# M.2 drive tray adapter for E1.S server bays

**Who and why**
- Operators of small storage servers want to use ordinary M.2 2280 SSDs in hot-swap E1.S bays.
- They change drives from the front while the server runs.

**Business**
- 30,000 a year.
- Factory cost at most €12, with tooling paid back in two years.

**Must fit**
- E1.S 15 mm bay (SFF-TA-1006), which takes drives 33.75 mm wide and 118.75 mm from front datum to card edge.
- Bay connector SFF-TA-1002 1C: tongue 19.2 mm wide and 1.57 mm thick, centred 3.4 mm right of the bay's centre, underside 3.4 mm above its floor.
- Latch slot in the bay's left wall: 1 to 5 mm ahead of the datum, 2 to 8.5 mm above the floor, 2 mm deep.
- One M.2 2280 key M card, 22 x 80 x 0.8 mm, with chips 1.5 mm high on both faces.

**Limits**
- Ahead of the datum: 17 mm high, 22 mm long at rest, 30 mm long when opened.
- Mass without SSD: 55 g.

**Use**
- No tools or loose parts when changing an SSD; seating it takes at most 15 N.
- Release from the bay with at most 15 N.
- Unplugging takes up to 35 N. A latched tray withstands a 40 N tug.
- A half-inserted tray withstands 15 N up or down at its front.
- A tray that isn't fully home is obvious at a glance.
- Activity and fault show at the front.

**Power and cooling**
- 12 V in; drives up to 7 W at 3.3 V ±5%.
- Host limits: 5 µF and 2 A inrush.
- Air enters at the front, warms by at most 20 K, and has 60 Pa available.
- Plastics UL 94 V-0, labels excepted.

**Design reasoning**

## What the bay leaves us

From the card edge back to the free end of the SSD takes 95.5 mm: tongue, socket and card. Of the 118.75 mm, 23.25 mm remains for the card's retainer and the wide part of the board. The latch must therefore sit ahead of the datum, where the bay has its slot.

The load cases are a 35 N unplugging pull, a 40 N tug on the latched tray and 15 N up or down at the front. I size the pull for 40 N, the tug for 50 N and the lean for 20 N.

A 2.5 A converter gives 3.3 × 2.5 = 8.25 W, above the 7 W asked. With its losses, I cool for 9 W, and for a rise of 15 K where 20 K is allowed.

## Choices that shape the tray

| Question | Option | Result |
|---|---|---|
| Carrier | Moulded or die-cast, 1.2 mm floor | Leaves 2.2 mm under the board, which narrows the choice of converter coils |
| | **Steel channel, 0.6 mm** | Leaves 2.8 mm; cheap per piece from a progressive die |
| Holding the SSD | Screw | Needs a tool and is a loose part |
| | Upright snap arm, 0.8 mm thick | Flexing 1.05 mm over a 3.35 mm height strains it 1.5 × 0.8 × 1.05 / 3.35² = 11% |
| | **Sliding clip with a spring** | The plastic doesn't flex |
| Latching the tray | Hook in one piece with the handle | A 40 N tug, 6.6 mm beside the pivot, opens it with 264 N·mm; the spring holds with only 37 |
| | **Separate sliding hook, drawn by the handle** | The tug acts across the hook's travel and can't open it |

Mass settles the tray's sheet. At 0.6 mm it weighs about 21 g: 4,510 mm² × 0.6 × 0.00785. A 1.0 mm sheet adds 14 g and takes the product to about 60 g.

## Air on both faces of the card

The card lies 2.5 mm above the board, so chips 1.5 mm high clear it by 1 mm. That is a poor air gap. I cut the board to a C, open on the left from y = 25 to about 90 mm, with a 24 x 30 mm window in the tray's floor below.

The remaining neck is 10.3 mm wide. Four M1.6 screws hold the board, and a fifth standoff without a screw bears the neck.

The socket is on top. The converter and nearly all other parts go underneath. A fuse and a transistor that ramps the 12 V rail stand before the converter. These parts aren't in the model yet; their heights must be checked against the 2.8 mm under the board.

## Seating the SSD with one press

The user plugs the card in tilted and presses it flat. Its notch meets a ramp on the clip's nose, 38° from upright, and pushes the clip forward. The nose then springs back 1.05 mm over the card.

The stroke is 1.5 mm, so the nose clears the card by 0.45 mm at its end. The spring has 0.25 mm wire, 1.7 mm outside diameter and seven coils, about 1.8 N/mm. Preloaded by 0.8 mm, it gives 1.5 N at rest and 4.2 N at the stop.

## A handle that tells whether the tray is home

The handle turns on an upright pin. Its 8.5 mm tail draws the hook in by 8.5 × sin 16° = 2.34 mm. The hook stands 1.75 mm out, so it withdraws 0.6 mm inside the tray's width. At 16° a lug lands on a pad in the body, and the same pull unplugs the tray.

The hook's spring has 0.45 mm wire, 3 mm outside diameter and nine coils, about 2.7 N/mm. It gives 4.3 N at rest and 10.7 N with the hook drawn in.

A second, light spring keeps the tail against the hook. While the bay's wall holds the hook in, the handle stands open by asin(1.75 / 8.5) = 12°. It stays shut only once the hook has dropped into the slot.

## Carrying a hand's weight into thin sheet

The latch hangs on a bracket's flange. A load of 15 N at the handle acts 24.4 mm from the web, which is 366 N·mm. The bend is 23.4 mm wide after the gap for the light pipes. Spread evenly over 0.8 mm sheet, that gives 366 / (23.4 × 0.8² / 6) = 147 MPa; 0.6 mm would see 261 MPa. The load enters at the two flange screws, so the stress is higher near them. The right one has only 7.7 mm of bend beside it; half the load there gives 183 / (7.7 × 0.8² / 6) = 223 MPa. I take 0.8 mm.

The flange screws enter steel standoffs that pass through the plastic body. They clamp metal on metal, so creep in the body can't slacken them.

## Pieces and processes at 30,000 a year

| Piece | Material | Process and what it asks |
|---|---|---|
| Tray | DX51D galvanised, 0.6 | Progressive die; burr inside the channel |
| Bracket, shield | DX51D, 0.8 and 0.5 | Progressive dies; collars or clinched standoffs for threads |
| Board | FR4, 1.57, four layers | Routed and reflowed; gold fingers, bevelled edge |
| Clip base | PBT-GF30 V0 | Two-plate mould; pegs heat-staked |
| Clip | PA6 V0 | Mould drawn along its travel |
| Body, cap, handle | PC-ABS V0 | Moulds with slides; 0.5° draft |
| Hook | PA6-GF30 V0 | Two-plate mould |
| Light pipes | Clear PC V0 | One polished mould for both |
| Springs | Spring steel | Coiled |
| Label | PET | Die-cut |

Bought parts are the M.2 socket, the board's electronic parts, clinch standoffs, screws, washers and a 2 x 8 mm pin.

The €12 aim decides for stamped sheet and against a machined case. It also gives the cap snaps in place of screws, and makes the two light pipes identical.

## Order of assembly

1. Reflow and test the board. Join clip, base and spring, stake the base to the board and add the label.
2. Clinch the standoffs. Screw the bracket's feet to the tray's floor, then its ears to the walls.
3. Screw the board down.
4. Put the handle into the body, then the shield from below. Add pin, handle spring, hook, latch spring and light pipes, and snap the cap on.
5. Screw the latch to the flange.

## Check against the brief

| Target | Verdict |
|---|---|
| Bay width, length, tongue | Met: 33.75 mm, 118.75 mm, 19.2 x 1.57 mm; tongue centred 3.4 mm right, underside 3.4 mm up |
| Latch slot | Met: hook lies 1.5 to 4.7 mm ahead of the datum, 2.35 to 7.9 mm above the floor, and reaches 1.75 mm out |
| 17 mm high; 22 and 30 mm ahead | Met: 15.3 mm; 19.1 mm shut, about 24.2 mm open |
| SSD size and chips | Size met; chips not shown to clear: 1 mm left between chips and board, but only 0.1 mm over the clip base's pads, before tolerances. The pads must get thinner |
| 55 g | Met by estimate, 46 g: tray 21, other sheet 7.5, board with parts 8.5, plastics 6, fasteners 3 |
| No tools or loose parts | Met: a finger slides the clip, and its tabs keep it on the board |
| Seat SSD, 15 N | To be tested; estimate 7 to 12 N |
| Release, 15 N | To be tested; about 5 N behind the plate's end, before friction |
| Unplugging, 35 N | To be tested; the pad sees at most 35 / 3.2 mm² = 11 MPa |
| Tug, 40 N | To be tested; the hook itself sees at most 40 × 1.4 / (2.7 × 3.26² / 6) = 12 MPa in bending |
| 15 N up or down | To be tested; the bend sees 147 MPa on average, and 196 MPa at 20 N, in a steel grade without a guaranteed yield point. With 223 MPa at the right, and 297 MPa there at 20 N, the bracket needs a grade that guarantees more |
| Not home is obvious | Met: the handle stands 12° open while the bay's wall holds the hook in; further out, the tray itself stands proud |
| Lights at the front | Not shown: two windows and light pipes are drawn, but the LEDs and their two signals must be added; brightness to be tested |
| 7 W at 3.3 V ±5% | To be tested; converter sized for 8.25 W |
| 5 µF, 2 A | To be tested; estimates 1 µF and 0.4 A |
| 20 K, 60 Pa | To be tested. 9 W at 15 K needs 0.50 l/s; through 71 mm² of vents that is 7.0 m/s and about 44 Pa, before the rest of the bay |
| V-0 | Not shown: V-0 grades are named, but each must hold its rating at its thinnest wall, such as the clip's 0.8 mm legs |
| €12 and tooling payback | Not costed; stamping, snaps and the shared light pipe serve it. Piece and tooling prices are needed before release |

Some weak spots stay open. The bracket's tapped collars hold only three turns of thread; at the ears the board's corners leave no more room. The clip has play, so the card can rise by about 0.25 mm. The vents are the narrowest place in the air path. The bracket's flange has little margin against a careless hand. Still to be worked out are the collars' strength under that hand, the rise the socket allows and the pressure lost beyond the vents.

design.py (build123d, millimetres) builds the pieces and their assembly, and ends with product, the parts list, where each made piece names the folder of its shop programs. Its other words: bodies: what moves as one, the first standing still; joins: how the copies of a body hold; joints: a tree, each at 0 in the pose drawn; stops: copies that meet at the end of a range; followers: pushed along until they touch; springs: their two ends; order: each copy with the way it comes from, and how far; show: about six seconds of the product at work; set: formed after fitting; part_of: the larger machine; yearly: how many are made in a year; spec: the ratings, loads, sizes and flows of such a product; tools: tool points with their payload.

FILE: design.py
"""Hot-swap tray that carries an M.2 2280 SSD in an E1.S bay. The origin is under the middle of the tray's front edge."""
import math

from build123d import *

CUT, KEEP = Mode.SUBTRACT, Mode.INTERSECT
STANDING = (Align.CENTER, Align.CENTER, Align.MIN)
DRAFT = 0.5

# Tray
HALF = 33.75 / 2  # E1.S width
TRAY_L, TRAY_H, TRAY_T, TRAY_R = 104.3, 9.3, 0.6, 0.8
WINDOW_X, WINDOW_Y, WINDOW_R = (-12, 12), (27, 57), 3
MOUNT_X, MOUNT_Y = 13, (5.3, 102)
MOUNTS = [(s * MOUNT_X, y) for y in MOUNT_Y for s in (-1, 1)]
MOUNT_TAP, WASHER_D, WASHER_T = 1.6, 4, 0.3
STANDOFF_D, STANDOFF_HOLE = 3.8, 2.8
NECK_REST = (10, 60.5)  # a fifth standoff, without a screw, bears the board's neck
STANDOFFS = [*MOUNTS, NECK_REST]
FLOOR_HALF, FLOOR_END = 14.8, TRAY_L + 1  # the floor runs on under the board, to give the rear standoffs metal to clinch in
SIDE_Y, SIDE_Z, SIDE_HOLE, SIDE_SINK = 2.6, 4.15, 2.15, 3
FOOT_SCREWS = [(s * 7.5, 7.5) for s in (-1, 1)]  # two more of the side screws, up through the floor

# Bracket and shield
BRACKET_T, BRACKET_R, SHIELD_T, SHIELD_R = 0.8, 0.65, 0.5, 0.5
COLLAR_TAP, COLLAR_L = 2, 1.2  # three turns, all that the board's corner leaves room for
NUT_HOLE, NUT_ROOM = 3.2, (3.45, 3.3)  # the shield's clinched M2 standoffs reach the flange through tapered bores in the body
FLANGE_Y, FLANGE_TOP, FLANGE_HOLE = (-7, -2), 7.8, 2.2
FLANGE_Z = FLANGE_TOP - BRACKET_T
FLANGE_SCREWS = [(s * 13.5, -4.2) for s in (-1, 1)]
WEB_HALF, WEB_Y, WEB_GAP, EAR_END = 14.7, -1.1, (1, 7), 4.6
FOOT_STEP, FOOT_HALF, FOOT_END, GAP_END, FOOT_GAP = 2.6, 10.5, 10.5, 1.6, (WEB_GAP[0], 3)
EAR_X, EAR_Z = HALF - TRAY_T - 0.1, (TRAY_T + BRACKET_T + BRACKET_R, FLANGE_Z - BRACKET_R)
SHIELD_HALF, SHIELD_FRONT, SHIELD_STEP, SHIELD_H = 16.75, (-18.4, -20), -8.6, (7.5, 5)  # front: left, right

# Board
BOARD_Z, BOARD_T, BOARD_HALF = 3.4, 1.57, 15.5  # thickness to SFF-TA-1002
BOARD_TOP = BOARD_Z + BOARD_T
BOARD_Y, BOARD_R, MOUNT_HOLE = (2.8, 105.5), 3.4, 1.8
EDGE_Y = FLANGE_Y[0] + 118.75  # E1.S length, from the flange to the card edge
EDGE_X, EDGE_W = 3.4, 19.2  # SFF-TA-1002 1C card edge, 2 x 28 fingers at 0.6
LED_TAB_X, LED_TAB_Y, LED_X = (0.5, 11), 0.6, 5.3
BAY_X, BAY_Y, BAY_STEP = 5.2, (25, 90.3), (-12.5, 92.2)  # the opening under the SSD
LABEL_AT, LABEL_W, LABEL_T = (-10.8, 20.7), 7, 0.1

# M.2 socket, key M, 4.2 high, for a 22 x 80 x 0.8 card (PCIe M.2 specification)
SSD_X, SOCKET_Y = -1.2, 94.5
SOCKET_SEAT, CARD_Z, CARD_T = 1.75, 2.5, 0.8
SSD_END = SOCKET_Y + SOCKET_SEAT - 80
SOCKET_PEGS = [(-10, 1.1), (10, 1.6)]  # x, hole
SOCKET_PINS = {n: -9.25 + (n - 1) / 4 for n in range(1, 76) if not 59 <= n <= 66}

# SSD clip, about the centre of the card's notch on top of the board
CLIP_STROKE, CLIP_Y, CLIP_HALF, CLIP_PLAY = 1.5, (-4.8, -2.4), 3.45, 0.1
ROOF_END, ROOF_TOP, RIDGE_Y, CLIP_TOP, SOLE_Z = -0.4, 4, -3.4, 5.4, 0.3
NOSE_HALF, NOSE_TIP, NOSE_Z, NOSE_LAND, RAMP = 1.6, 2.8, CARD_Z + CARD_T + 0.05, 0.35, 38  # the ramp's angle is from the upright
RAIL_HALF, RAIL_FRONT, RAIL_Z, WING_HALF, WING_END = 2.55, -6.8, 1.3, 5.4, 0.6
KEEL_HALF, KEEL_FRONT, BLADE_HALF = 1.75, -6.4, 0.45
LIP_X, TAB_Y, TAB_Z, TAB_SLOT = (KEEL_HALF + CLIP_PLAY, 2.85), (-3.2, -0.8), -0.8, 1.4
CLIP_SPRING_Y, CLIP_SPRING_D, CLIP_WIRE = (-5.6, -1.3), 1.7, 0.25
PEG_AT, PEG_D, PEG_HOLE, PEG_HEAD, PEG_PAD_Z = (2.2, 2), 1.4, 1.55, (2.4, 0.7), 0.9  # the pad passes under the SSD's parts

# Latch body and vent cap
LATCH_HALF, LATCH_FRONT, LATCH_REAR, LATCH_CORNER = 16.7, -21.6, -1.2, 2.9
BODY_H, FLOOR_Z, ROOM_X, ROOM_Y = 9.3, 1.5, 15.1, (-20.4, -2.3)
MOUTH_X, MOUTH_TOP = 7.8, 7.3
DECK_X, DECK_Y, LEDGE_CHAMFER = -8.5, -15.8, 0.4
CAP_TOP, CAP_REAR, CAP_FLOOR, ROOF_REAR, WELL_X = 14.9, -7.8, 10.4, -16.3, 14
VENT_HALF, VENT_Z, VENT_RIB = 13.3, (10.4, 13.4), 1
GROOVE_Z, GROOVE_DEEP = (11, 12.2), 1.5
SNAP_Y, SNAP_Z, BARB, BARB_SLOPE = (-15.5, -12.8), 4, 0.45, 0.1
CAP_KEYS = [(-15.3, 2), (-7.5, 1), (2.5, 1), (14.2, 1.5)]  # x, width

# Handle and hook
PIVOT, PIN_D, PIN_L, SWING = (-11, -18.3), 2, 8, 16
ARM_Z, ARM_BACK, HUB_R, TAIL_L, TAIL_R = (1.7, 7.1), 3.7, 2.1, 8.5, 1.2
PLATE_Y, PLATE_Z = (-7.8, -5), (0.8, BODY_H)  # y from the pivot
FINGER_X, FINGER_Z, FINGER_R, FINGER_END = (10.7, 18.3), (2.7, 6.1), 0.6, 3
STEM_X, LUG_X, LUG_REAR = (8, 17.8), 20.3, 5.25
ARM_CORE = (HUB_R + 0.9, FINGER_X[0] - 1.4), (0.3, ARM_BACK - 1.4)
STOP_Y, STOP_TOP = ROOM_Y[0] + 0.5, 3.4  # pad at the foot of the front wall, on which the lug lands flat
LUG_ROOT, LUG_TIP = ((STOP_Y - PIVOT[1]) / math.cos(math.radians(SWING)) + x * math.tan(math.radians(SWING)) for x in (STEM_X[1], LUG_X))
TRACK_Y, HOOK_OUT, HOOK_Z, HOOK_TOP = (-11.85, -8.35), 1.75, 5.2, 7.9
HOOK_Y = sum(TRACK_Y) / 2
HOOK_STROKE = TAIL_L * math.sin(math.radians(SWING))
SPRING_X, SPRING_D, SPRING_WIRE = (-5.5, 3.5), 3, 0.45
TAIL_TOP = HOOK_Z - 0.35
# A light spring keeps the tail on the hook, so the handle stands open until the hook has dropped into the bay; x and y from the pivot
OPENER_X, OPENER_Y, OPENER_D, OPENER_WIRE = 5.7, (0.3, LUG_REAR), 2, 0.2
OPENER_Z = TAIL_TOP + OPENER_D / 2 + 0.05

# Light pipes
PIPE_W, PIPE_T, PIPE_PITCH, LAMP_X = 2.4, 1.5, 2.5, 13
PIPE_Y, PIPE_BEND_Y = (LATCH_FRONT, 0.1), (-19, -3.5)
PIPE_Z = [FLOOR_Z + PIPE_PITCH * (k + 0.5) for k in (0, 1)]
PIPE_LUG_X, PIPE_LUG_L = 10.5, 1.2
PIPE_NOTCH = (LED_X - 1.4, LED_X + 1.4), (ROOM_Y[1] - 0.1, LATCH_REAR), (PIPE_Z[0] - 0.95, BODY_H)


def about(middle, size):
    return middle - size / 2, middle + size / 2


def span(u, v, r=0, mode=Mode.ADD):
    """A rectangle between two pairs of limits, in the open sketch."""
    with Locations((sum(u) / 2, sum(v) / 2)):
        w, h = abs(u[1] - u[0]), abs(v[1] - v[0])
        RectangleRounded(w, h, r, mode=mode) if r else Rectangle(w, h, mode=mode)


def block(x, y, z, taper=0, mode=Mode.ADD):
    """A rib, or a pocket, that narrows by its draft from z[0] to z[1]."""
    with BuildSketch(Plane.XY.offset(z[0])) as plan:
        span(x, y)
    extrude(plan.sketch, z[1] - z[0], taper=taper, mode=mode)


def outline(points, mode=Mode.ADD):
    """A polygon in the open sketch; a third number rounds that corner."""
    with BuildSketch() as shape:
        Polygon(*[p[:2] for p in points], align=None)
        for u, v, r in (p for p in points if len(p) == 3):
            fillet(shape.vertices().sort_by_distance((u, v, 0))[0], r)
    face = shape.face()
    add(face if face.normal_at().Z > 0 else -face, mode=mode)


def channel(half, web, tip, t, r):
    """The section of sheet bent to a U, whose outside runs from web to tip."""
    outline([(-half, tip), (-half, web, r + t), (half, web, r + t), (half, tip),
             (half - t, tip), (half - t, web + t, r), (t - half, web + t, r), (t - half, tip)])


def room_plan():
    """The body's room from above; a deck over its front left corner holds the top of the pin."""
    front, rear = ROOM_Y
    outline([(-ROOM_X, rear), (-ROOM_X, DECK_Y), (DECK_X, DECK_Y, 1.5), (DECK_X, front), (ROOM_X, front, 0.5), (ROOM_X, rear)])


def latch_plan(rear):
    outline([(-LATCH_HALF, rear), (-LATCH_HALF, LATCH_FRONT + LATCH_CORNER, 1.2), (LATCH_CORNER - LATCH_HALF, LATCH_FRONT, 1.2),
             (LATCH_HALF, LATCH_FRONT, 1.2), (LATCH_HALF, rear)])


def make_tray():
    with BuildPart() as tray:
        with BuildSketch(Plane.XZ):
            channel(HALF, 0, TRAY_H, TRAY_T, TRAY_R)
        extrude(amount=-TRAY_L)
        fillet(tray.edges().filter_by(Axis.X).group_by(Axis.Z)[-1], 0.8)
        with BuildSketch():
            span((-FLOOR_HALF, FLOOR_HALF), (TRAY_L - 1, FLOOR_END), 0.5)
        extrude(amount=TRAY_T)
        with BuildSketch():
            span(WINDOW_X, WINDOW_Y, WINDOW_R)
            with Locations(STANDOFFS):
                Circle(STANDOFF_HOLE / 2)
        extrude(amount=TRAY_T, mode=CUT)
        with Locations([Plane((s * HALF, SIDE_Y, SIDE_Z), z_dir=(s, 0, 0)) for s in (-1, 1)] + [Plane(at, z_dir=(0, 0, -1)) for at in FOOT_SCREWS]):
            CounterSinkHole(SIDE_HOLE / 2, SIDE_SINK / 2, TRAY_T, 90)
    return tray.part


def make_bracket():
    back, outer, instep = WEB_Y + BRACKET_T, BRACKET_R + BRACKET_T, TRAY_T + BRACKET_T
    with BuildPart() as bracket:
        # Web with an ear at each end
        with BuildSketch(Plane.XY.offset(EAR_Z[0])):
            channel(EAR_X, WEB_Y, EAR_END, BRACKET_T, BRACKET_R)
        extrude(amount=EAR_Z[1] - EAR_Z[0])
        fillet(bracket.edges().filter_by(Axis.X).group_by(Axis.Y)[-1], 0.8)
        # Flange, and the foot that is screwed down on the tray's floor
        with BuildSketch(Plane.YZ):
            outline([(FLANGE_Y[1], FLANGE_Z), (WEB_Y, FLANGE_Z, BRACKET_R), (WEB_Y, TRAY_T, outer), (FOOT_STEP, TRAY_T), (FOOT_STEP, instep),
                     (back, instep, BRACKET_R), (back, FLANGE_TOP, outer), (FLANGE_Y[1], FLANGE_TOP)])
        extrude(amount=WEB_HALF, both=True)
        block(about(0, 2 * FOOT_HALF), (FOOT_STEP, FOOT_END), (TRAY_T, instep))
        with BuildSketch(Plane.XY.offset(FLANGE_Z)):
            span((-LATCH_HALF, LATCH_HALF), FLANGE_Y, 0.6)
            with Locations(FLANGE_SCREWS):
                Circle(FLANGE_HOLE / 2, mode=CUT)
        extrude(amount=BRACKET_T)
        # Drawn and tapped collars in ears and foot
        with Locations([Plane((s * EAR_X, SIDE_Y, SIDE_Z), z_dir=(-s, 0, 0)) for s in (-1, 1)] + [Plane((x, y, TRAY_T)) for x, y in FOOT_SCREWS]):
            Cylinder((COLLAR_TAP + BRACKET_T) / 2, COLLAR_L, align=STANDING)
            Cylinder(COLLAR_TAP / 2, COLLAR_L, align=STANDING, mode=CUT)
        # Way for the light pipes and the body's gate mark; it runs through the bends
        block(WEB_GAP, (FLANGE_Y[1], GAP_END), (0, FLANGE_TOP), mode=CUT)
        block(FOOT_GAP, (GAP_END, FOOT_END), (0, instep), mode=CUT)
    return bracket.part


def make_shield():
    (left, right), rear, (high, low) = SHIELD_FRONT, LATCH_REAR, SHIELD_H
    notch = about(HOOK_Y, 4)
    with BuildPart() as shield:
        with BuildSketch(Plane.XZ.offset(-rear)):
            channel(SHIELD_HALF, 0, high, SHIELD_T, SHIELD_R)
        extrude(amount=rear - right)
        block((-HALF, HALF), (SHIELD_STEP, rear), (low, high), mode=CUT)
        fillet(shield.edges().filter_by(Axis.X).filter_by(lambda e: e.center().Z > 2), 0.4)
        # The left side is shorter, and notched for the hook
        with BuildSketch():
            outline([(-HALF, left), (-ROOM_X, left), (left - right - ROOM_X, right), (-HALF, right)])
        extrude(amount=high, mode=CUT)
        block((-HALF, -ROOM_X), notch, (2, high), mode=CUT)
        with Locations(FLANGE_SCREWS):
            Hole(NUT_HOLE / 2)
    return shield.part


def make_board():
    (front, rear), (left, right) = BOARD_Y, about(EDGE_X, EDGE_W)
    with BuildPart() as board:
        with BuildSketch():
            outline([(-BOARD_HALF, front, BOARD_R), (LED_TAB_X[0], front, 1), (LED_TAB_X[0], LED_TAB_Y, 1), (LED_TAB_X[1], LED_TAB_Y, 1),
                     (LED_TAB_X[1], front, 1), (BOARD_HALF, front, BOARD_R), (BOARD_HALF, rear, 1), (right, rear, 0.8),
                     (right, EDGE_Y, 0.5), (left, EDGE_Y, 0.5), (left, rear, 0.8), (-BOARD_HALF, rear, 1),
                     (-BOARD_HALF, BAY_STEP[1], 0.8), (BAY_STEP[0], BAY_STEP[1], 0.8), (BAY_STEP[0], BAY_Y[1], 1),
                     (BAY_X, BAY_Y[1], 2), (BAY_X, BAY_Y[0], 3), (-BOARD_HALF, BAY_Y[0], 1.5)])
            with Locations(MOUNTS):
                Circle(MOUNT_HOLE / 2, mode=CUT)
            for x, d in SOCKET_PEGS:
                with Locations((SSD_X + x, SOCKET_Y)):
                    Circle(d / 2, mode=CUT)
            # Holes for the clip base's pegs, and slots whose front ends stop the clip's tabs
            with Locations([(SSD_X + s * PEG_AT[0], SSD_END + PEG_AT[1]) for s in (-1, 1)]):
                Circle(PEG_HOLE / 2, mode=CUT)
            first, last = TAB_Y[0] - CLIP_STROKE + math.sqrt(TAB_SLOT**2 - (LIP_X[1] - LIP_X[0]) ** 2) / 2, TAB_Y[1] - 0.1
            with Locations([(SSD_X + s * sum(LIP_X) / 2, SSD_END + (first + last) / 2) for s in (-1, 1)]):
                SlotCenterToCenter(last - first, TAB_SLOT, 90, mode=CUT)
        extrude(amount=BOARD_T)
    return board.part


def make_label():
    with BuildPart() as label:
        with BuildSketch():
            RectangleRounded(LABEL_W, LABEL_W, 0.5)
        extrude(amount=LABEL_T)
    return label.part


def make_clip_base(staked=True):
    head_d, head_h = PEG_HEAD
    with BuildPart() as base:
        # Shelf for the card, on a pad that carries the peg
        with BuildSketch():
            Circle(2.3)
        extrude(amount=CARD_Z)
        block((0, PEG_AT[0] + 1.1), about(PEG_AT[1], 2.4), (0, PEG_PAD_Z))
        block((KEEL_HALF, WING_HALF), (CLIP_Y[1], WING_END + 0.2), (0, RAIL_Z), mode=CUT)
        with BuildSketch(Plane.XY.offset(RAIL_Z)):
            outline([(0, CLIP_Y[1]), (WING_HALF, CLIP_Y[1], 0.7), (WING_HALF, WING_END, 0.7), (0, WING_END)])
        extrude(amount=CARD_Z - RAIL_Z)
        # Rail on a keel, with a rounded nose
        with BuildSketch(Plane.YZ):
            outline([(RAIL_FRONT, RAIL_Z), (CLIP_Y[1], RAIL_Z), (CLIP_Y[1], CARD_Z), (RAIL_FRONT, CARD_Z, 0.8)])
        extrude(amount=RAIL_HALF)
        block((0, KEEL_HALF), (KEEL_FRONT, 0), (0, RAIL_Z))
        # Post in the card's 3.5 notch; it bears the nose while the card presses on the ramp
        with BuildSketch(Plane.XY.offset(CARD_Z)):
            Circle(1.45)
            span((-2, 2), (0, 2), mode=KEEP)
        extrude(amount=NOSE_Z - CARD_Z - 0.02)
        # Peg, heat-staked under the board, so that the base has no play
        with Locations((*PEG_AT, 0)), Locations(Rot(180, 0, 0)):
            Cylinder(PEG_D / 2, BOARD_T if staked else BOARD_T + head_h * (head_d / PEG_D) ** 2, align=STANDING)
        if staked:
            with Locations((*PEG_AT, -BOARD_T - head_h)):
                Cylinder(head_d / 2, head_h, align=STANDING)
        # Slot for the clip's blade, and the spring's pocket
        block((0, BLADE_HALF + CLIP_PLAY), (RAIL_FRONT, ROOF_END + CLIP_PLAY), (0, CARD_Z), mode=CUT)
        block((0, CLIP_SPRING_D / 2 + 0.1), (CLIP_SPRING_Y[0], CLIP_SPRING_Y[1] + 0.1), (0, CLIP_SPRING_D + 0.1), mode=CUT)
        split(bisect_by=Plane.YZ)
        mirror(about=Plane.YZ)
    return base.part


def make_clip():
    (front, rear), roof, leg, lip = CLIP_Y, CARD_Z + CLIP_PLAY, RAIL_HALF + CLIP_PLAY, RAIL_Z - CLIP_PLAY
    top, land, tip_r = CLIP_TOP, NOSE_Z + NOSE_LAND, NOSE_HALF + 0.05
    with BuildPart() as clip:
        # Nose: it reaches past the card's 3.5 notch, and its ramp is round like the notch, so the card meets it on the centre line
        with BuildSketch(Plane.XZ.offset(-RIDGE_Y)):
            outline([(-NOSE_HALF, NOSE_Z), (NOSE_HALF, NOSE_Z), (NOSE_HALF - 0.35, top, 0.8), (0.35 - NOSE_HALF, top, 0.8)])
        extrude(amount=RIDGE_Y - NOSE_TIP - 0.1, taper=DRAFT)
        for z in (roof, land, top + 0.1):
            with BuildSketch(Plane.XY.offset(z)):
                with Locations((0, NOSE_TIP - max(z - land, 0) * math.tan(math.radians(RAMP)) - 5)):
                    SlotOverall(10, 2 * tip_r, 90)
        loft(ruled=True, mode=KEEP)
        # Finger ridge, roof and legs
        with BuildSketch(Plane.XZ.offset(-RIDGE_Y)):
            outline([(-CLIP_HALF, roof), (CLIP_HALF, roof), (CLIP_HALF, top, 0.9), (-CLIP_HALF, top, 0.9)])
        extrude(amount=RIDGE_Y - front)
        fillet(clip.faces().sort_by(Axis.Y)[0].edges().sort_by(Axis.Z)[1:], 0.3)
        with BuildSketch(Plane.XZ.offset(-ROOF_END)):
            outline([(-CLIP_HALF, roof), (CLIP_HALF, roof), (CLIP_HALF, ROOF_TOP, 0.4), (-CLIP_HALF, ROOF_TOP, 0.4)])
        extrude(amount=ROOF_END - RIDGE_Y)
        for s in (-1, 1):
            with BuildSketch(Plane.XY.offset(SOLE_Z)):
                outline([(s * leg, front), (s * CLIP_HALF, front, 0.3), (s * CLIP_HALF, rear), (s * leg, rear)])
            extrude(amount=roof - SOLE_Z)
            # Lip that runs under rail and shelf, with a tab for the board's slot
            block((s * LIP_X[0], s * LIP_X[1]), (front, WING_END), (SOLE_Z, lip))
            block((s * LIP_X[0], s * LIP_X[1]), TAB_Y, (TAB_Z, SOLE_Z))
        # Blade that the spring pushes
        with BuildSketch(Plane.YZ):
            seat, over = CLIP_SPRING_Y[1], CLIP_SPRING_D + 0.15
            outline([(front, roof), (front + 1, over), (seat, over), (seat, 0.2), (ROOF_END, 0.2), (ROOF_END, roof)])
        extrude(amount=BLADE_HALF, both=True)
    return clip.part

def make_body():
    rear, seat_x = LATCH_REAR, SHIELD_HALF - SHIELD_T - 0.05
    lug_rear, opener = PIVOT[1] + LUG_REAR, PIVOT[0] + OPENER_X
    with BuildPart() as body:
        with BuildSketch(Plane.XY.offset(BODY_H)):
            latch_plan(rear)
        extrude(amount=0.1 - BODY_H)
        draft(body.faces().filter_by(Axis.Z, reverse=True), Plane.XY.offset(BODY_H), -DRAFT)
        chamfer(body.faces().sort_by(Axis.Z)[-1].edges(), 0.3)
        # Room for the latch, less its ribs, the handle's stop pad and the screw bosses
        with BuildSketch(Plane.XY.offset(FLOOR_Z)):
            room_plan()
        extrude(amount=BODY_H, taper=-DRAFT, mode=CUT)
        rib = (FLOOR_Z, BODY_H)
        block((-ROOM_X - 0.5, LED_X - 1.1), (TRACK_Y[1], FLANGE_Y[0]), rib, DRAFT)
        block((LED_X + 4.2, ROOM_X + 0.5), (TRACK_Y[1], FLANGE_Y[0]), rib, DRAFT)
        block((SPRING_X[0] - 2, SPRING_X[1] + 1.2), (lug_rear, TRACK_Y[0]), rib, DRAFT)
        block(about(opener, OPENER_D + 2.2), (lug_rear - 0.8, lug_rear + 0.5), rib, DRAFT)
        block(about(opener, OPENER_D + 0.2), (lug_rear - 1, lug_rear), (TAIL_TOP, BODY_H), -DRAFT, CUT)
        block((SPRING_X[1], SPRING_X[1] + 1.2), (TRACK_Y[0] - 0.5, TRACK_Y[1] + 0.5), rib, DRAFT)
        block((SPRING_X[0] + HOOK_STROKE + 0.6, SPRING_X[1] + 0.5), (TRACK_Y[0] - 0.5, TRACK_Y[1] + 0.5), (FLOOR_Z, HOOK_Z - SPRING_D / 2 - 0.15))
        block((MOUTH_X, PIPE_LUG_X - 0.3), (ROOM_Y[0] - 0.5, STOP_Y), (FLOOR_Z, STOP_TOP))
        for x, y in FLANGE_SCREWS:
            block(about(x, 5.2), about(y - 0.3, 5.6), (FLOOR_Z, FLANGE_Z), DRAFT)
        with Locations(PIVOT):
            Cylinder(PIN_D / 2 + 0.04, BODY_H, align=STANDING, mode=CUT)
        # Ledge under the flange
        block((-HALF, HALF), (FLANGE_Y[0] - 0.1, 0), (FLANGE_Z, BODY_H), mode=CUT)
        chamfer(body.edges().filter_by(Axis.X).sort_by(Axis.Y)[-1], LEDGE_CHAMFER)
        with Locations([(x, y, 0) for x, y in FLANGE_SCREWS]):
            Cone(NUT_ROOM[0] / 2, NUT_ROOM[1] / 2, FLANGE_Z, align=STANDING, mode=CUT)
        # Seat of the shield
        front = SHIELD_FRONT[1] - 0.2
        with BuildSketch(Plane.XZ.offset(-front)):
            span((-HALF, HALF), (0, SHIELD_H[1] + 0.2))
            outline([(-seat_x, BODY_H), (-seat_x, SHIELD_T, 0.5), (seat_x, SHIELD_T, 0.5), (seat_x, BODY_H)], CUT)
        extrude(amount=front, mode=CUT)
        for s in (-1, 1):
            block((s * seat_x, s * HALF), (front, SHIELD_STEP + 0.2), (SHIELD_H[1], SHIELD_H[0] + 0.2), mode=CUT)
            block((s * (ROOM_X - 0.1), s * HALF), (SNAP_Y[0] - 0.15, SNAP_Y[1] + 0.15), (SNAP_Z - 1.6, SNAP_Z), mode=CUT)
        block((-HALF, -ROOM_X), TRACK_Y, (2.1, BODY_H), mode=CUT)  # the hook's notch
        block(*PIPE_NOTCH, -3, CUT)
        # Front: the handle's mouth, and two lamp windows in a raised frame
        face = Plane.XZ.offset(-LATCH_FRONT + 0.3)
        with BuildSketch(face):
            span(about(LAMP_X, 4), about(sum(PIPE_Z) / 2, 6.2), 0.9)
        extrude(amount=-0.6)
        with BuildSketch(face):
            outline([(-ROOM_X, FLOOR_Z), (MOUTH_X, FLOOR_Z, 0.8), (MOUTH_X, MOUTH_TOP, 0.8), (-ROOM_X, MOUTH_TOP)])
        extrude(amount=-1.6, mode=CUT)
        block((-ROOM_X, DECK_X), (LATCH_FRONT, DECK_Y), (FLOOR_Z, MOUTH_TOP), mode=CUT)
        with BuildSketch(face):
            with Locations([(LAMP_X, z) for z in PIPE_Z]):
                Rectangle(PIPE_W + 0.3, PIPE_T + 0.2)
        extrude(amount=-1.6, mode=CUT)
    return body.part


def make_cap():
    vent_w = (2 * VENT_HALF - 2 * VENT_RIB) / 3
    leg = ROOM_X - 0.05
    with BuildPart() as cap:
        with BuildSketch(Plane.XY.offset(BODY_H)):
            latch_plan(CAP_REAR)
        extrude(amount=CAP_TOP - BODY_H)
        draft(cap.faces().filter_by(Axis.Z, reverse=True), Plane.XY.offset(BODY_H), DRAFT)
        fillet(cap.faces().sort_by(Axis.Z)[-1].edges().sort_by(Axis.Y)[:-1], 0.6)
        block((-WELL_X, WELL_X), (ROOF_REAR, 0), (CAP_FLOOR, CAP_TOP), -DRAFT, CUT)
        with BuildSketch(Plane.XZ.offset(-LATCH_FRONT)):
            with Locations((0, sum(VENT_Z) / 2)), GridLocations(vent_w + VENT_RIB, 0, 3, 1):
                RectangleRounded(vent_w, VENT_Z[1] - VENT_Z[0], 0.3)
        extrude(amount=LATCH_FRONT - ROOF_REAR - 0.1, taper=DRAFT, mode=CUT)
        for s, front in zip((-1, 1), SHIELD_FRONT):
            # Guide pad and side groove
            with BuildSketch(Plane.YZ.offset(s * 15.15)):
                outline([(ROOF_REAR - 0.2, CAP_TOP), (CAP_REAR - 0.7, CAP_TOP), (CAP_REAR - 3.5, CAP_TOP + 0.4), (ROOF_REAR - 0.2, CAP_TOP + 0.4)])
            extrude(amount=0.85, both=True)
            with BuildSketch(Plane.YZ.offset(s * LATCH_HALF)):
                span((front + 0.1, CAP_REAR - 1), GROOVE_Z, 0.5)
            extrude(amount=GROOVE_DEEP, both=True, mode=CUT)
            # Snap leg, whose sloping catch draws the cap down
            with BuildSketch(Plane.XZ.offset(-SNAP_Y[1])):
                catch = SNAP_Z - BARB_SLOPE
                outline([(s * x, z) for x, z in [(leg - 1.15, BODY_H), (leg - 0.95, catch - 1.3), (leg - 0.1, catch - 1.3), (ROOM_X + BARB, catch - 0.3),
                                                 (ROOM_X + BARB, catch), (leg, SNAP_Z), (leg, BODY_H)]])
            extrude(amount=SNAP_Y[1] - SNAP_Y[0])
        # Underneath: keys that keep the hook down and pass a push on the cap to the body, and a post that locks the light pipes, all with lead-ins
        for x, width in CAP_KEYS:
            block(about(x, width), (TRACK_Y[0] + 0.1, TRACK_Y[1] - 0.1), (BODY_H, HOOK_TOP + 0.2), DRAFT)
        chamfer(cap.edges().filter_by(Axis.X).filter_by_position(Axis.Z, HOOK_TOP, HOOK_TOP + 0.3), 0.3)
        post_y = ROOM_Y[0] + PIPE_LUG_L + 0.2
        block((PIPE_LUG_X - 0.1, PIPE_LUG_X + 1), (post_y, post_y + 1.5), (BODY_H, PIPE_Z[0] - 0.7), DRAFT)
        chamfer(cap.faces().sort_by(Axis.Z)[0].edges().sort_by(Axis.Y)[0], 0.7)
        # Ribs over the two springs, and a peg that shuts the pin in
        block((SPRING_X[0] + HOOK_STROKE + 0.6, SPRING_X[1] - 0.3), about(HOOK_Y, 1.2), (BODY_H, HOOK_Z + SPRING_D / 2 + 0.2), DRAFT)
        block(about(PIVOT[0] + OPENER_X, 1.2), (PIVOT[1] - 1, PIVOT[1] + OPENER_Y[1] - 0.3), (BODY_H, MOUTH_TOP), DRAFT)
        with Locations((*PIVOT, SHIELD_T + PIN_L + 0.2)):
            Cylinder(PIN_D / 2 - 0.2, BODY_H - SHIELD_T - PIN_L - 0.2, align=STANDING)
    return cap.part


def make_handle():
    (front, back), part_z = PLATE_Y, ARM_Z[0]
    with BuildPart() as handle:
        # Plate, with rounded corners at its free end and a bevel round its face
        with BuildSketch(Plane.XZ.offset(-front)):
            outline([(-7, PLATE_Z[0]), (LUG_X, PLATE_Z[0], part_z - PLATE_Z[0]), (LUG_X - 0.1, PLATE_Z[1], 1.5), (-7, PLATE_Z[1])])
        extrude(amount=-5)
        chamfer(handle.faces().sort_by(Axis.Y)[0].edges(), 0.7)
        with BuildSketch(Plane.XY.offset(PLATE_Z[0] - 0.1)):
            outline([(-3.2, front), (LUG_X + 1, front), (LUG_X + 1, back), (-2.4, back), (-3.5, back + 1.1), (-4.6, back + 1.1), (-5.7, back - 0.1)])
        extrude(amount=BODY_H, taper=DRAFT, mode=KEEP)
        # Stem with its stop lug, arm and hub; the tail draws the hook in
        with BuildSketch(Plane.XY.offset(part_z)):
            outline([(0, -1.1), (STEM_X[0], -1.1, 1), (STEM_X[0], back - 0.5), (FINGER_X[1] - 0.1, back - 0.5), (STEM_X[1], LUG_ROOT), (LUG_X, LUG_TIP),
                     (LUG_X, LUG_REAR, 0.8), (FINGER_X[0], LUG_REAR, 0.5), (STEM_X[0] + 1, ARM_BACK), (STEM_X[0] + 1, 1.5, 0.5), (0, 1.5)])
            Circle(HUB_R)
        extrude(amount=ARM_Z[1] - part_z, taper=DRAFT)
        with BuildSketch(Plane.XY.offset(part_z)):
            outline([(0.1 - HUB_R, 0), (STEM_X[0] + 1.5, 0), (STEM_X[0] + 1.5, ARM_BACK), (TAIL_R - 0.1, ARM_BACK), (TAIL_R - 0.1, TAIL_L), (0.05 - TAIL_R, TAIL_L),
                     (-1.6, TAIL_L - 2), (0.1 - HUB_R, TAIL_L - 3.5)])
            with Locations((0, TAIL_L)):
                Circle(TAIL_R)
            span(about(0, 2 * TAIL_R), (TAIL_L + TAIL_R - 0.25, TAIL_L + TAIL_R), mode=CUT)  # flat for the gate
        extrude(amount=TAIL_TOP - part_z)
        with BuildSketch(Plane.XY.offset(part_z)):
            outline([(0.1 - HUB_R, 0), (4.6, 0), (1.4, TRACK_Y[0] - PIVOT[1] - 0.6), (-1.4, TRACK_Y[0] - PIVOT[1] - 0.6)])
        extrude(amount=ARM_Z[1] - part_z, taper=DRAFT)
        # Seat of the opening spring; the arm is cored out from below and the tail's root from above
        with BuildSketch(Plane.XY.offset(TAIL_TOP)):
            left, right = about(OPENER_X, OPENER_D + 0.3)
            outline([(left, OPENER_Y[0]), (right, OPENER_Y[0]), (right, 2), (left - 0.5, 2)])
        extrude(amount=ARM_Z[1] - TAIL_TOP, mode=CUT)
        with BuildSketch(Plane.XY.offset(part_z)):
            span(*ARM_CORE, 0.5)
        extrude(amount=TAIL_TOP - part_z - 1.4, taper=2, mode=CUT)
        with BuildSketch(Plane.XY.offset(ARM_Z[1])):
            outline([(-0.5, 2.3, 0.4), (1.9, 2.3, 0.4), (0.7, 4.5, 0.4), (-0.3, 4.5, 0.4)])
        extrude(amount=part_z + 1.4 - ARM_Z[1], taper=1, mode=CUT)
        with Locations((0, 0, FLOOR_Z + 0.05)):
            Cylinder(HUB_R - 0.3, part_z - FLOOR_Z, align=STANDING)
        Cylinder(PIN_D / 2 + 0.11, 2 * BODY_H, mode=CUT)
        # Finger recess, whose slope leads a nail behind the plate's end
        with BuildSketch(Plane.XY.offset(2.1)):
            outline([(8.3, front), (FINGER_X[1], front), (FINGER_X[1], back - 1), (FINGER_X[0], back - 1), (8.3, front + 0.3)])
        extrude(amount=5.5, mode=CUT)
        with BuildSketch(Plane.XZ.offset(1 - back)):
            span(FINGER_X, FINGER_Z, FINGER_R)
        extrude(amount=back - 1 - FINGER_END, taper=DRAFT, mode=CUT)
    return handle.part


def make_hook():
    """Slides across the body; the origin is on the spring's axis, at the spring's seat."""
    w = (TRACK_Y[1] - TRACK_Y[0]) / 2 - 0.12
    tip, heel, foot = (x - SPRING_X[0] for x in (-HALF - HOOK_OUT, -ROOM_X, PIVOT[0] + TAIL_R))
    with BuildPart() as hook:
        with BuildSketch() as plan:
            outline([(tip, -w), (0, -w), (0, w), (tip + HOOK_OUT + 0.1, w), (tip, 0.5 - w)])
        extrude(amount=HOOK_TOP - HOOK_Z, taper=DRAFT)
        extrude(plan.sketch, FLOOR_Z + 0.05 - HOOK_Z)
        block((heel, foot), (-w, w), (-HOOK_Z, 0), mode=CUT)
        block((tip, heel), (-w, w), (-HOOK_Z, 2.35 - HOOK_Z), mode=CUT)
        with BuildSketch(Plane.YZ.offset(-0.5)):
            Circle(0.95)
        extrude(amount=1.9)
    return hook.part


def make_light_pipe():
    """The origin is at the middle of the end that faces the LED."""
    shift, run = LAMP_X - LED_X, PIPE_BEND_Y[1] - PIPE_BEND_Y[0]
    radius, angle = (shift**2 + run**2) / (4 * shift), 2 * math.degrees(math.atan(shift / run))
    lug_y = ROOM_Y[0] - PIPE_Y[1]
    with BuildPart() as pipe:
        with BuildLine():
            lead = Line((0, 0), (0, PIPE_BEND_Y[1] - PIPE_Y[1]))
            first = JernArc(lead @ 1, lead % 1, radius, angle)
            second = JernArc(first @ 1, first % 1, radius, -angle)
            Line(second @ 1, (shift, PIPE_Y[0] - PIPE_Y[1]))
        with BuildSketch(Plane.XZ):
            Rectangle(PIPE_W, PIPE_T)
        sweep()
        # Two spacer blocks, which keep the stacked pipes apart
        block((PIPE_LUG_X - LED_X, shift + PIPE_W / 2 + 0.2), (lug_y, lug_y + PIPE_LUG_L), about(0, PIPE_PITCH))
        block(about(0, PIPE_W + 0.8), about(-4.5, PIPE_LUG_L), about(0, PIPE_PITCH))
    return pipe.part


def make_spring(d, wire, length):
    """The tube that the coil fills as fitted."""
    with BuildPart() as spring:
        with BuildSketch():
            Circle(d / 2)
            Circle(d / 2 - wire, mode=CUT)
        extrude(amount=length)
    return spring.part


def make_socket():
    with BuildPart() as socket:
        with BuildSketch(Plane.YZ):
            outline([(-2.2, 0), (5.2, 0), (5.2, 4.2, 0.3), (0.9, 4.2), (0.5, 3.8), (0.5, 3.3), (-1.6, 3.3), (-2.2, 2.7)])
        extrude(amount=21.9 / 2, both=True)
        with BuildSketch(Plane.XY.offset(CARD_Z - 0.15)):
            span(about(0, 20.15), (-2.2, SOCKET_SEAT))
            span(about(6.125, 1.1), (-1.7, SOCKET_SEAT), mode=CUT)  # key M
        extrude(amount=CARD_T + 0.25, mode=CUT)
        block(about(0, 19), (2.4, 4.2), (4, 4.2), mode=CUT)
        for x, d in SOCKET_PEGS:
            with Locations((x, 0, 0)):
                Cylinder(d / 2 - 0.1, 1.6)
    return socket.part


def make_contacts():
    """The socket's contacts, as far as they show: even ones over its lip, odd ones down its back. Their tails stand on the solder."""
    lip, sole, tail = CARD_Z - 0.15, 0.15, 0.3
    even = [(-2.9, sole), (-2.2, sole), (-2.2, lip), (0.2, lip), (0.2, CARD_Z), (-2.35, CARD_Z), (-2.35, tail), (-2.9, tail)]
    odd = [(5.2, sole), (5.9, sole), (5.9, tail), (5.35, tail), (5.35, 3.4), (5.2, 3.4)]
    with BuildPart() as contacts:
        for n, x in SOCKET_PINS.items():
            with BuildSketch(Plane.YZ.offset(x - 0.1)):
                outline(odd if n % 2 else even)
        extrude(amount=0.2)
    return contacts.part


def make_screw(profile, head_z, drive):
    """From its half section; the cross recess is drive wide."""
    with BuildPart() as screw:
        with BuildSketch(Plane.XZ):
            outline(profile)
        revolve(axis=Axis.Z)
        for plane in (Plane.XZ, Plane.YZ):
            with BuildSketch(plane):
                outline([(-drive / 2, head_z), (-0.25, head_z - 0.8), (0.25, head_z - 0.8), (drive / 2, head_z)])
            extrude(amount=0.2, both=True, mode=CUT)
    return screw.part


def make_standoff(tap, d, length, hole, sheet):
    with BuildPart() as standoff:
        Cylinder(hole / 2 + 0.045, sheet, align=STANDING)
        with Locations((0, 0, sheet)):
            Cylinder(d / 2, length - sheet, align=STANDING)
        Hole(tap / 2)
    return standoff.part


def make_washer():
    with BuildPart() as washer:
        Cylinder(WASHER_D / 2, WASHER_T, align=STANDING)
        Hole(MOUNT_TAP / 2 + 0.05)
    return washer.part


def make_pin():
    with BuildPart() as pin:
        Cylinder(PIN_D / 2, PIN_L, align=STANDING)
        chamfer(pin.edges().filter_by(GeomType.CIRCLE), 0.2)
    return pin.part


if __name__ == "__main__":
    board_screw = make_screw([(0, -4), (0.6, -4), (0.8, -3.8), (0.8, 0), (1.6, 0), (1.6, 1.3, 0.7), (0, 1.3)], 1.3, 1.7)
    flange_screw = make_screw([(0, -4), (0.85, -4), (1, -3.85), (1, 0), (2, 0), (2, 0.8, 0.3), (0, 0.8)], 0.8, 2)
    side_screw = make_screw([(0, -2), (0.85, -2), (1, -1.85), (1, -0.45), (1.45, 0), (0, 0)], 0, 1.8)
    standoff, nut = make_standoff(MOUNT_TAP, STANDOFF_D, BOARD_Z, STANDOFF_HOLE, TRAY_T), make_standoff(2, NUT_HOLE - 0.04, FLANGE_Z, NUT_HOLE, SHIELD_T)
    washer, pipe = make_washer(), make_light_pipe()
    at_socket, at_clip = Pos(SSD_X, SOCKET_Y, BOARD_TOP), Pos(SSD_X, SSD_END, BOARD_TOP)
    sunk = [Pos(s * (HALF - 0.05), SIDE_Y, SIDE_Z) * Rot(0, s * 90, 0) for s in (-1, 1)] + [Pos(x, y, 0.05) * Rot(180, 0, 0) for x, y in FOOT_SCREWS]
    assembly = Compound(children=[
        Pos() * make_tray(),  # Tray-1
        *[Pos(x, y) * standoff for x, y in STANDOFFS],  # Standoff
        Pos(0, 0, BOARD_Z) * make_board(),  # Board-1
        at_socket * make_socket(),  # Socket-1
        at_socket * make_contacts(),  # Socket contacts-1
        Pos(*LABEL_AT, BOARD_TOP) * make_label(),  # Label-1
        at_clip * make_clip_base(),  # Clip base-1
        at_clip * make_clip(),  # Clip-1
        at_clip * Pos(0, CLIP_SPRING_Y[0], CLIP_SPRING_D / 2 + 0.05) * Rot(-90, 0, 0) * make_spring(CLIP_SPRING_D, CLIP_WIRE, CLIP_SPRING_Y[1] - CLIP_SPRING_Y[0]),  # Clip spring-1
        *[Pos(x, y, BOARD_TOP) * washer for x, y in MOUNTS],  # Washer
        *[Pos(x, y, BOARD_TOP + WASHER_T) * board_screw for x, y in MOUNTS],  # Board screw
        Pos() * make_bracket(),  # Bracket-1
        *[place * side_screw for place in sunk],  # Side screw
        Pos() * make_body(),  # Latch body-1
        Pos() * make_cap(),  # Vent cap-1
        Pos() * make_shield(),  # Shield-1
        *[Pos(x, y) * nut for x, y in FLANGE_SCREWS],  # Shield standoff
        Pos(*PIVOT) * make_handle(),  # Handle-1
        Pos(PIVOT[0] + OPENER_X, PIVOT[1] + OPENER_Y[0], OPENER_Z) * Rot(-90, 0, 0) * make_spring(OPENER_D, OPENER_WIRE, OPENER_Y[1] - OPENER_Y[0]),  # Handle spring-1
        Pos(*PIVOT, SHIELD_T) * make_pin(),  # Pivot pin-1
        Pos(SPRING_X[0], HOOK_Y, HOOK_Z) * make_hook(),  # Latch hook-1
        Pos(SPRING_X[0], HOOK_Y, HOOK_Z) * Rot(0, 90, 0) * make_spring(SPRING_D, SPRING_WIRE, SPRING_X[1] - SPRING_X[0]),  # Latch spring-1
        *[Pos(LED_X, PIPE_Y[1], z) * pipe for z in PIPE_Z],  # Light pipe
        *[Pos(x, y, FLANGE_TOP) * flange_screw for x, y in FLANGE_SCREWS],  # Flange screw
    ])


def copies(name, count):
    return [f"{name}-{k + 1}" for k in range(count)]


def thread(d, pitch, start, end, male):
    return {"male": male, "d": d, "pitch": pitch, "from": start, "to": end}


UP, DOWN, FRONT = [0, 0, 1], [0, 0, -1], [0, -1, 0]
BLACK, SOCKET = "#26262a plastic", "M.2 socket key M, 67 contacts, 4.2 high"
product = {
    "name": "M.2 to E1.S hot-swap drive tray adapter",
    "yearly": 30000,
    "pieces": {
        "Tray": {"folder": "tray", "material": "galvanised steel DX51D", "finish": "zinc steel"},
        "Bracket": {"folder": "bracket", "material": "galvanised steel DX51D", "finish": "zinc steel",
                    "threads": [thread(COLLAR_TAP, 0.4, [s * EAR_X, SIDE_Y, SIDE_Z], [s * (EAR_X - COLLAR_L), SIDE_Y, SIDE_Z], False) for s in (-1, 1)]
                    + [thread(COLLAR_TAP, 0.4, [*at, TRAY_T], [*at, TRAY_T + COLLAR_L], False) for at in FOOT_SCREWS]},
        "Shield": {"folder": "shield", "material": "galvanised steel DX51D", "finish": "zinc steel"},
        "Board": {"folder": "board", "material": "FR4", "finish": "#0a3cc0 plastic"},
        "Label": {"folder": "label", "material": "PET", "finish": "white plastic"},
        "Clip base": {"folder": "clip_base", "material": "PBT-GF30 V0", "finish": "#e2eaee plastic", "set": True},
        "Clip": {"folder": "clip", "material": "PA6 V0", "finish": "#6fd83c plastic"},
        "Clip spring": {"folder": "clip_spring", "material": "spring steel", "finish": "steel"},
        "Latch body": {"folder": "latch_body", "material": "PC-ABS V0", "finish": BLACK},
        "Vent cap": {"folder": "vent_cap", "material": "PC-ABS V0", "finish": BLACK},
        "Handle": {"folder": "handle", "material": "PC-ABS V0", "finish": BLACK},
        "Handle spring": {"folder": "handle_spring", "material": "spring steel", "finish": "steel"},
        "Latch hook": {"folder": "latch_hook", "material": "PA6-GF30 V0", "finish": BLACK},
        "Latch spring": {"folder": "latch_spring", "material": "spring steel", "finish": "steel"},
        "Light pipe": {"folder": "light_pipe", "material": "PC V0", "finish": "clear"},
        "Socket": {"bought": SOCKET, "material": "PPS-GF40", "finish": "#1c2028 plastic", "grams": 0.8},
        "Socket contacts": {"bought": SOCKET, "material": "phosphor bronze", "finish": "nickel"},
        "Standoff": {"bought": "self-clinching micro standoff M1.6 x 2.8 for 0.6 sheet", "material": "stainless steel 420", "finish": "steel",
                     "threads": [thread(MOUNT_TAP, 0.35, [0, 0, 0], [0, 0, BOARD_Z], False)]},

        "Shield standoff": {"bought": "self-clinching micro standoff M2 x 7, flush head", "material": "stainless steel 420", "finish": "steel",
                            "threads": [thread(2, 0.4, [0, 0, 0], [0, 0, FLANGE_Z], False)]},
        "Washer": {"bought": "plain washer 1.7 x 4 x 0.3", "material": "stainless steel 304", "finish": "steel"},  # ISO 7089
        "Board screw": {"bought": "pan head screw M1.6 x 4, nylon patch", "material": "cold-heading steel C10C", "finish": "nickel",  # ISO 7045
                        "threads": [thread(MOUNT_TAP, 0.35, [0, 0, 0], [0, 0, -4], True)]},
        "Side screw": {"bought": "countersunk micro screw M2 x 2, head 3, thread lock", "material": "cold-heading steel C10C", "finish": "nickel",
                       "threads": [thread(2, 0.4, [0, 0, -0.45], [0, 0, -2], True)]},
        "Flange screw": {"bought": "wafer-head screw M2 x 4, nylon patch", "material": "cold-heading steel C10C", "finish": "nickel",
                         "threads": [thread(2, 0.4, [0, 0, 0], [0, 0, -4], True)]},
        "Pivot pin": {"bought": "ISO2338 2x8", "material": "stainless steel 304", "finish": "steel"},  # shut in between shield and cap
    },
    "bodies": {"frame": ["Tray-1"], "handle": ["Handle-1"], "hook": ["Latch hook-1"], "clip": ["Clip-1"]},
    "joins": [*[[s, "Tray-1", "press"] for s in copies("Standoff", 5)], *[[s, "Shield-1", "press"] for s in copies("Shield standoff", 2)],
              ["Socket contacts-1", "Board-1", "solder"], ["Label-1", "Board-1", "glue"],
              ["Clip base-1", "Board-1", "stake"], ["Vent cap-1", "Latch body-1", "snap"]],
    "joints": [
        {"name": "latch", "type": "hinge", "on": "frame", "moves": "handle", "at": [*PIVOT, HOOK_Z], "axis": DOWN, "range": [0, SWING]},
        {"name": "hook", "type": "slide", "on": "frame", "moves": "hook", "at": [PIVOT[0], HOOK_Y, HOOK_Z], "axis": [1, 0, 0], "range": [0, HOOK_STROKE]},
        {"name": "clip", "type": "slide", "on": "frame", "moves": "clip", "at": [SSD_X, SSD_END + sum(CLIP_Y) / 2, BOARD_TOP + RAIL_Z], "axis": FRONT, "range": [0, CLIP_STROKE]},
    ],
    "followers": [{"joint": "hook", "between": ["Latch hook-1", "Handle-1"], "toward": -1}],
    "stops": [{"joint": "latch", "at": at, "between": ["Handle-1", "Latch body-1"]} for at in (0, SWING)]
    + [{"joint": "clip", "at": at, "between": ["Clip-1", stop]} for at, stop in ((0, "Clip base-1"), (CLIP_STROKE, "Board-1"))],
    "springs": [
        {"copy": "Latch spring-1", "from": ["hook", [SPRING_X[0], HOOK_Y, HOOK_Z]], "to": ["frame", [SPRING_X[1], HOOK_Y, HOOK_Z]]},
        {"copy": "Handle spring-1", **{end: [body, [PIVOT[0] + OPENER_X, PIVOT[1] + y, OPENER_Z]] for end, body, y in zip(("from", "to"), ("handle", "frame"), OPENER_Y)}},
        {"copy": "Clip spring-1", **{end: [body, [SSD_X, SSD_END + y, BOARD_TOP + CLIP_SPRING_D / 2 + 0.05]]
                                     for end, body, y in zip(("from", "to"), ("frame", "clip"), CLIP_SPRING_Y)}},
    ],
    "order": [
        {"put": ["Tray-1"]},
        {"put": copies("Standoff", 5), "from": UP, "travel": 12},
        {"put": ["Bracket-1"], "from": UP, "travel": 12},
        {"put": ["Side screw-3", "Side screw-4"], "from": DOWN, "travel": 5},
        {"put": ["Side screw-1"], "from": [-1, 0, 0], "travel": 5},
        {"put": ["Side screw-2"], "from": [1, 0, 0], "travel": 5},
        {"group": "retainer", "steps": [
            {"put": ["Clip base-1"]},
            {"put": ["Clip-1"], "from": FRONT, "travel": 11},
            {"put": ["Clip spring-1"], "from": DOWN, "travel": 6}]},
        {"group": "card", "steps": [
            {"put": ["Board-1"]},
            {"put": ["Socket-1", "Socket contacts-1"], "from": UP, "travel": 6},
            {"put": ["@retainer"], "from": UP, "travel": 8},
            {"put": ["Label-1"], "from": UP, "travel": 8}]},
        {"put": ["@card"], "from": UP, "travel": 15},
        {"put": copies("Washer", 4), "from": UP, "travel": 8},
        {"put": copies("Board screw", 4), "from": UP, "travel": 12},
        {"group": "wrap", "steps": [{"put": ["Shield-1"]}, {"put": copies("Shield standoff", 2), "from": DOWN, "travel": 9}]},
        {"group": "front", "steps": [
            {"put": ["Latch body-1"]},
            {"put": ["Handle-1"], "path": [[-1.9, 0, 0], [0, -16, 0]]},
            {"put": ["@wrap"], "from": DOWN, "travel": 10},
            {"put": ["Pivot pin-1"], "from": UP, "travel": 12},
            {"put": ["Handle spring-1"], "from": UP, "travel": 8},
            {"put": ["Latch hook-1"], "from": UP, "travel": 12},
            {"put": ["Latch spring-1"], "path": [[1.5, 0, 0], [0, 0, 10]]},
            *[{"put": [p], "path": [[0, 1.25, 0], [0, 0, 12]]} for p in copies("Light pipe", 2)],
            {"put": ["Vent cap-1"], "from": UP, "travel": 10}]},
        {"put": ["@front"], "from": FRONT, "travel": 12},
        {"put": copies("Flange screw", 2), "from": UP, "travel": 18},
    ],
    "show": [{"move": {"clip": CLIP_STROKE}, "seconds": 0.8}, {"move": {"clip": 0}, "seconds": 0.5}, {"light": True, "seconds": 1.5},
             {"move": {"latch": SWING}, "seconds": 1.6}, {"move": {"latch": 0}, "seconds": 1.2}],
    "part_of": "storage server with E1.S bays",
    "spec": {
        "size": [138.3, 36, 15.8], "volts": 12, "watts": 9,
        "mates": [["Tray-1", "E1.S"]],  # the tray gives the width; the length runs from the bracket's flange to the board's card edge
        "swap": {"pull": FRONT, "grip": "Handle-1", "release": "latch", "tools": False},
        "air": {"in": FRONT, "watts": 9, "rise": 15},
        "work": [{"drive": "latch", "by": "finger", "out": "hook", "travel": HOOK_OUT}],
        "loads": [{"joint": "latch", "newtons": 15},  # releasing a hook that binds
                  {"on": "Handle-1", "newtons": 40, "way": FRONT, "at": [PIVOT[0] + FINGER_X[1], PIVOT[1] + PLATE_Y[1], HOOK_Z]},  # unplugging
                  *[{"on": "Handle-1", "newtons": 20, "way": way, "at": [0, PIVOT[1] + PLATE_Y[0] + 1, HOOK_Z]} for way in (UP, DOWN)],  # a hand that leans on a tray half way in
                  {"on": "Latch hook-1", "newtons": 50, "way": [0, 1, 0], "at": [-HALF - 0.7, TRACK_Y[0], HOOK_Z]}],  # a pull on the latched tray
    },
}
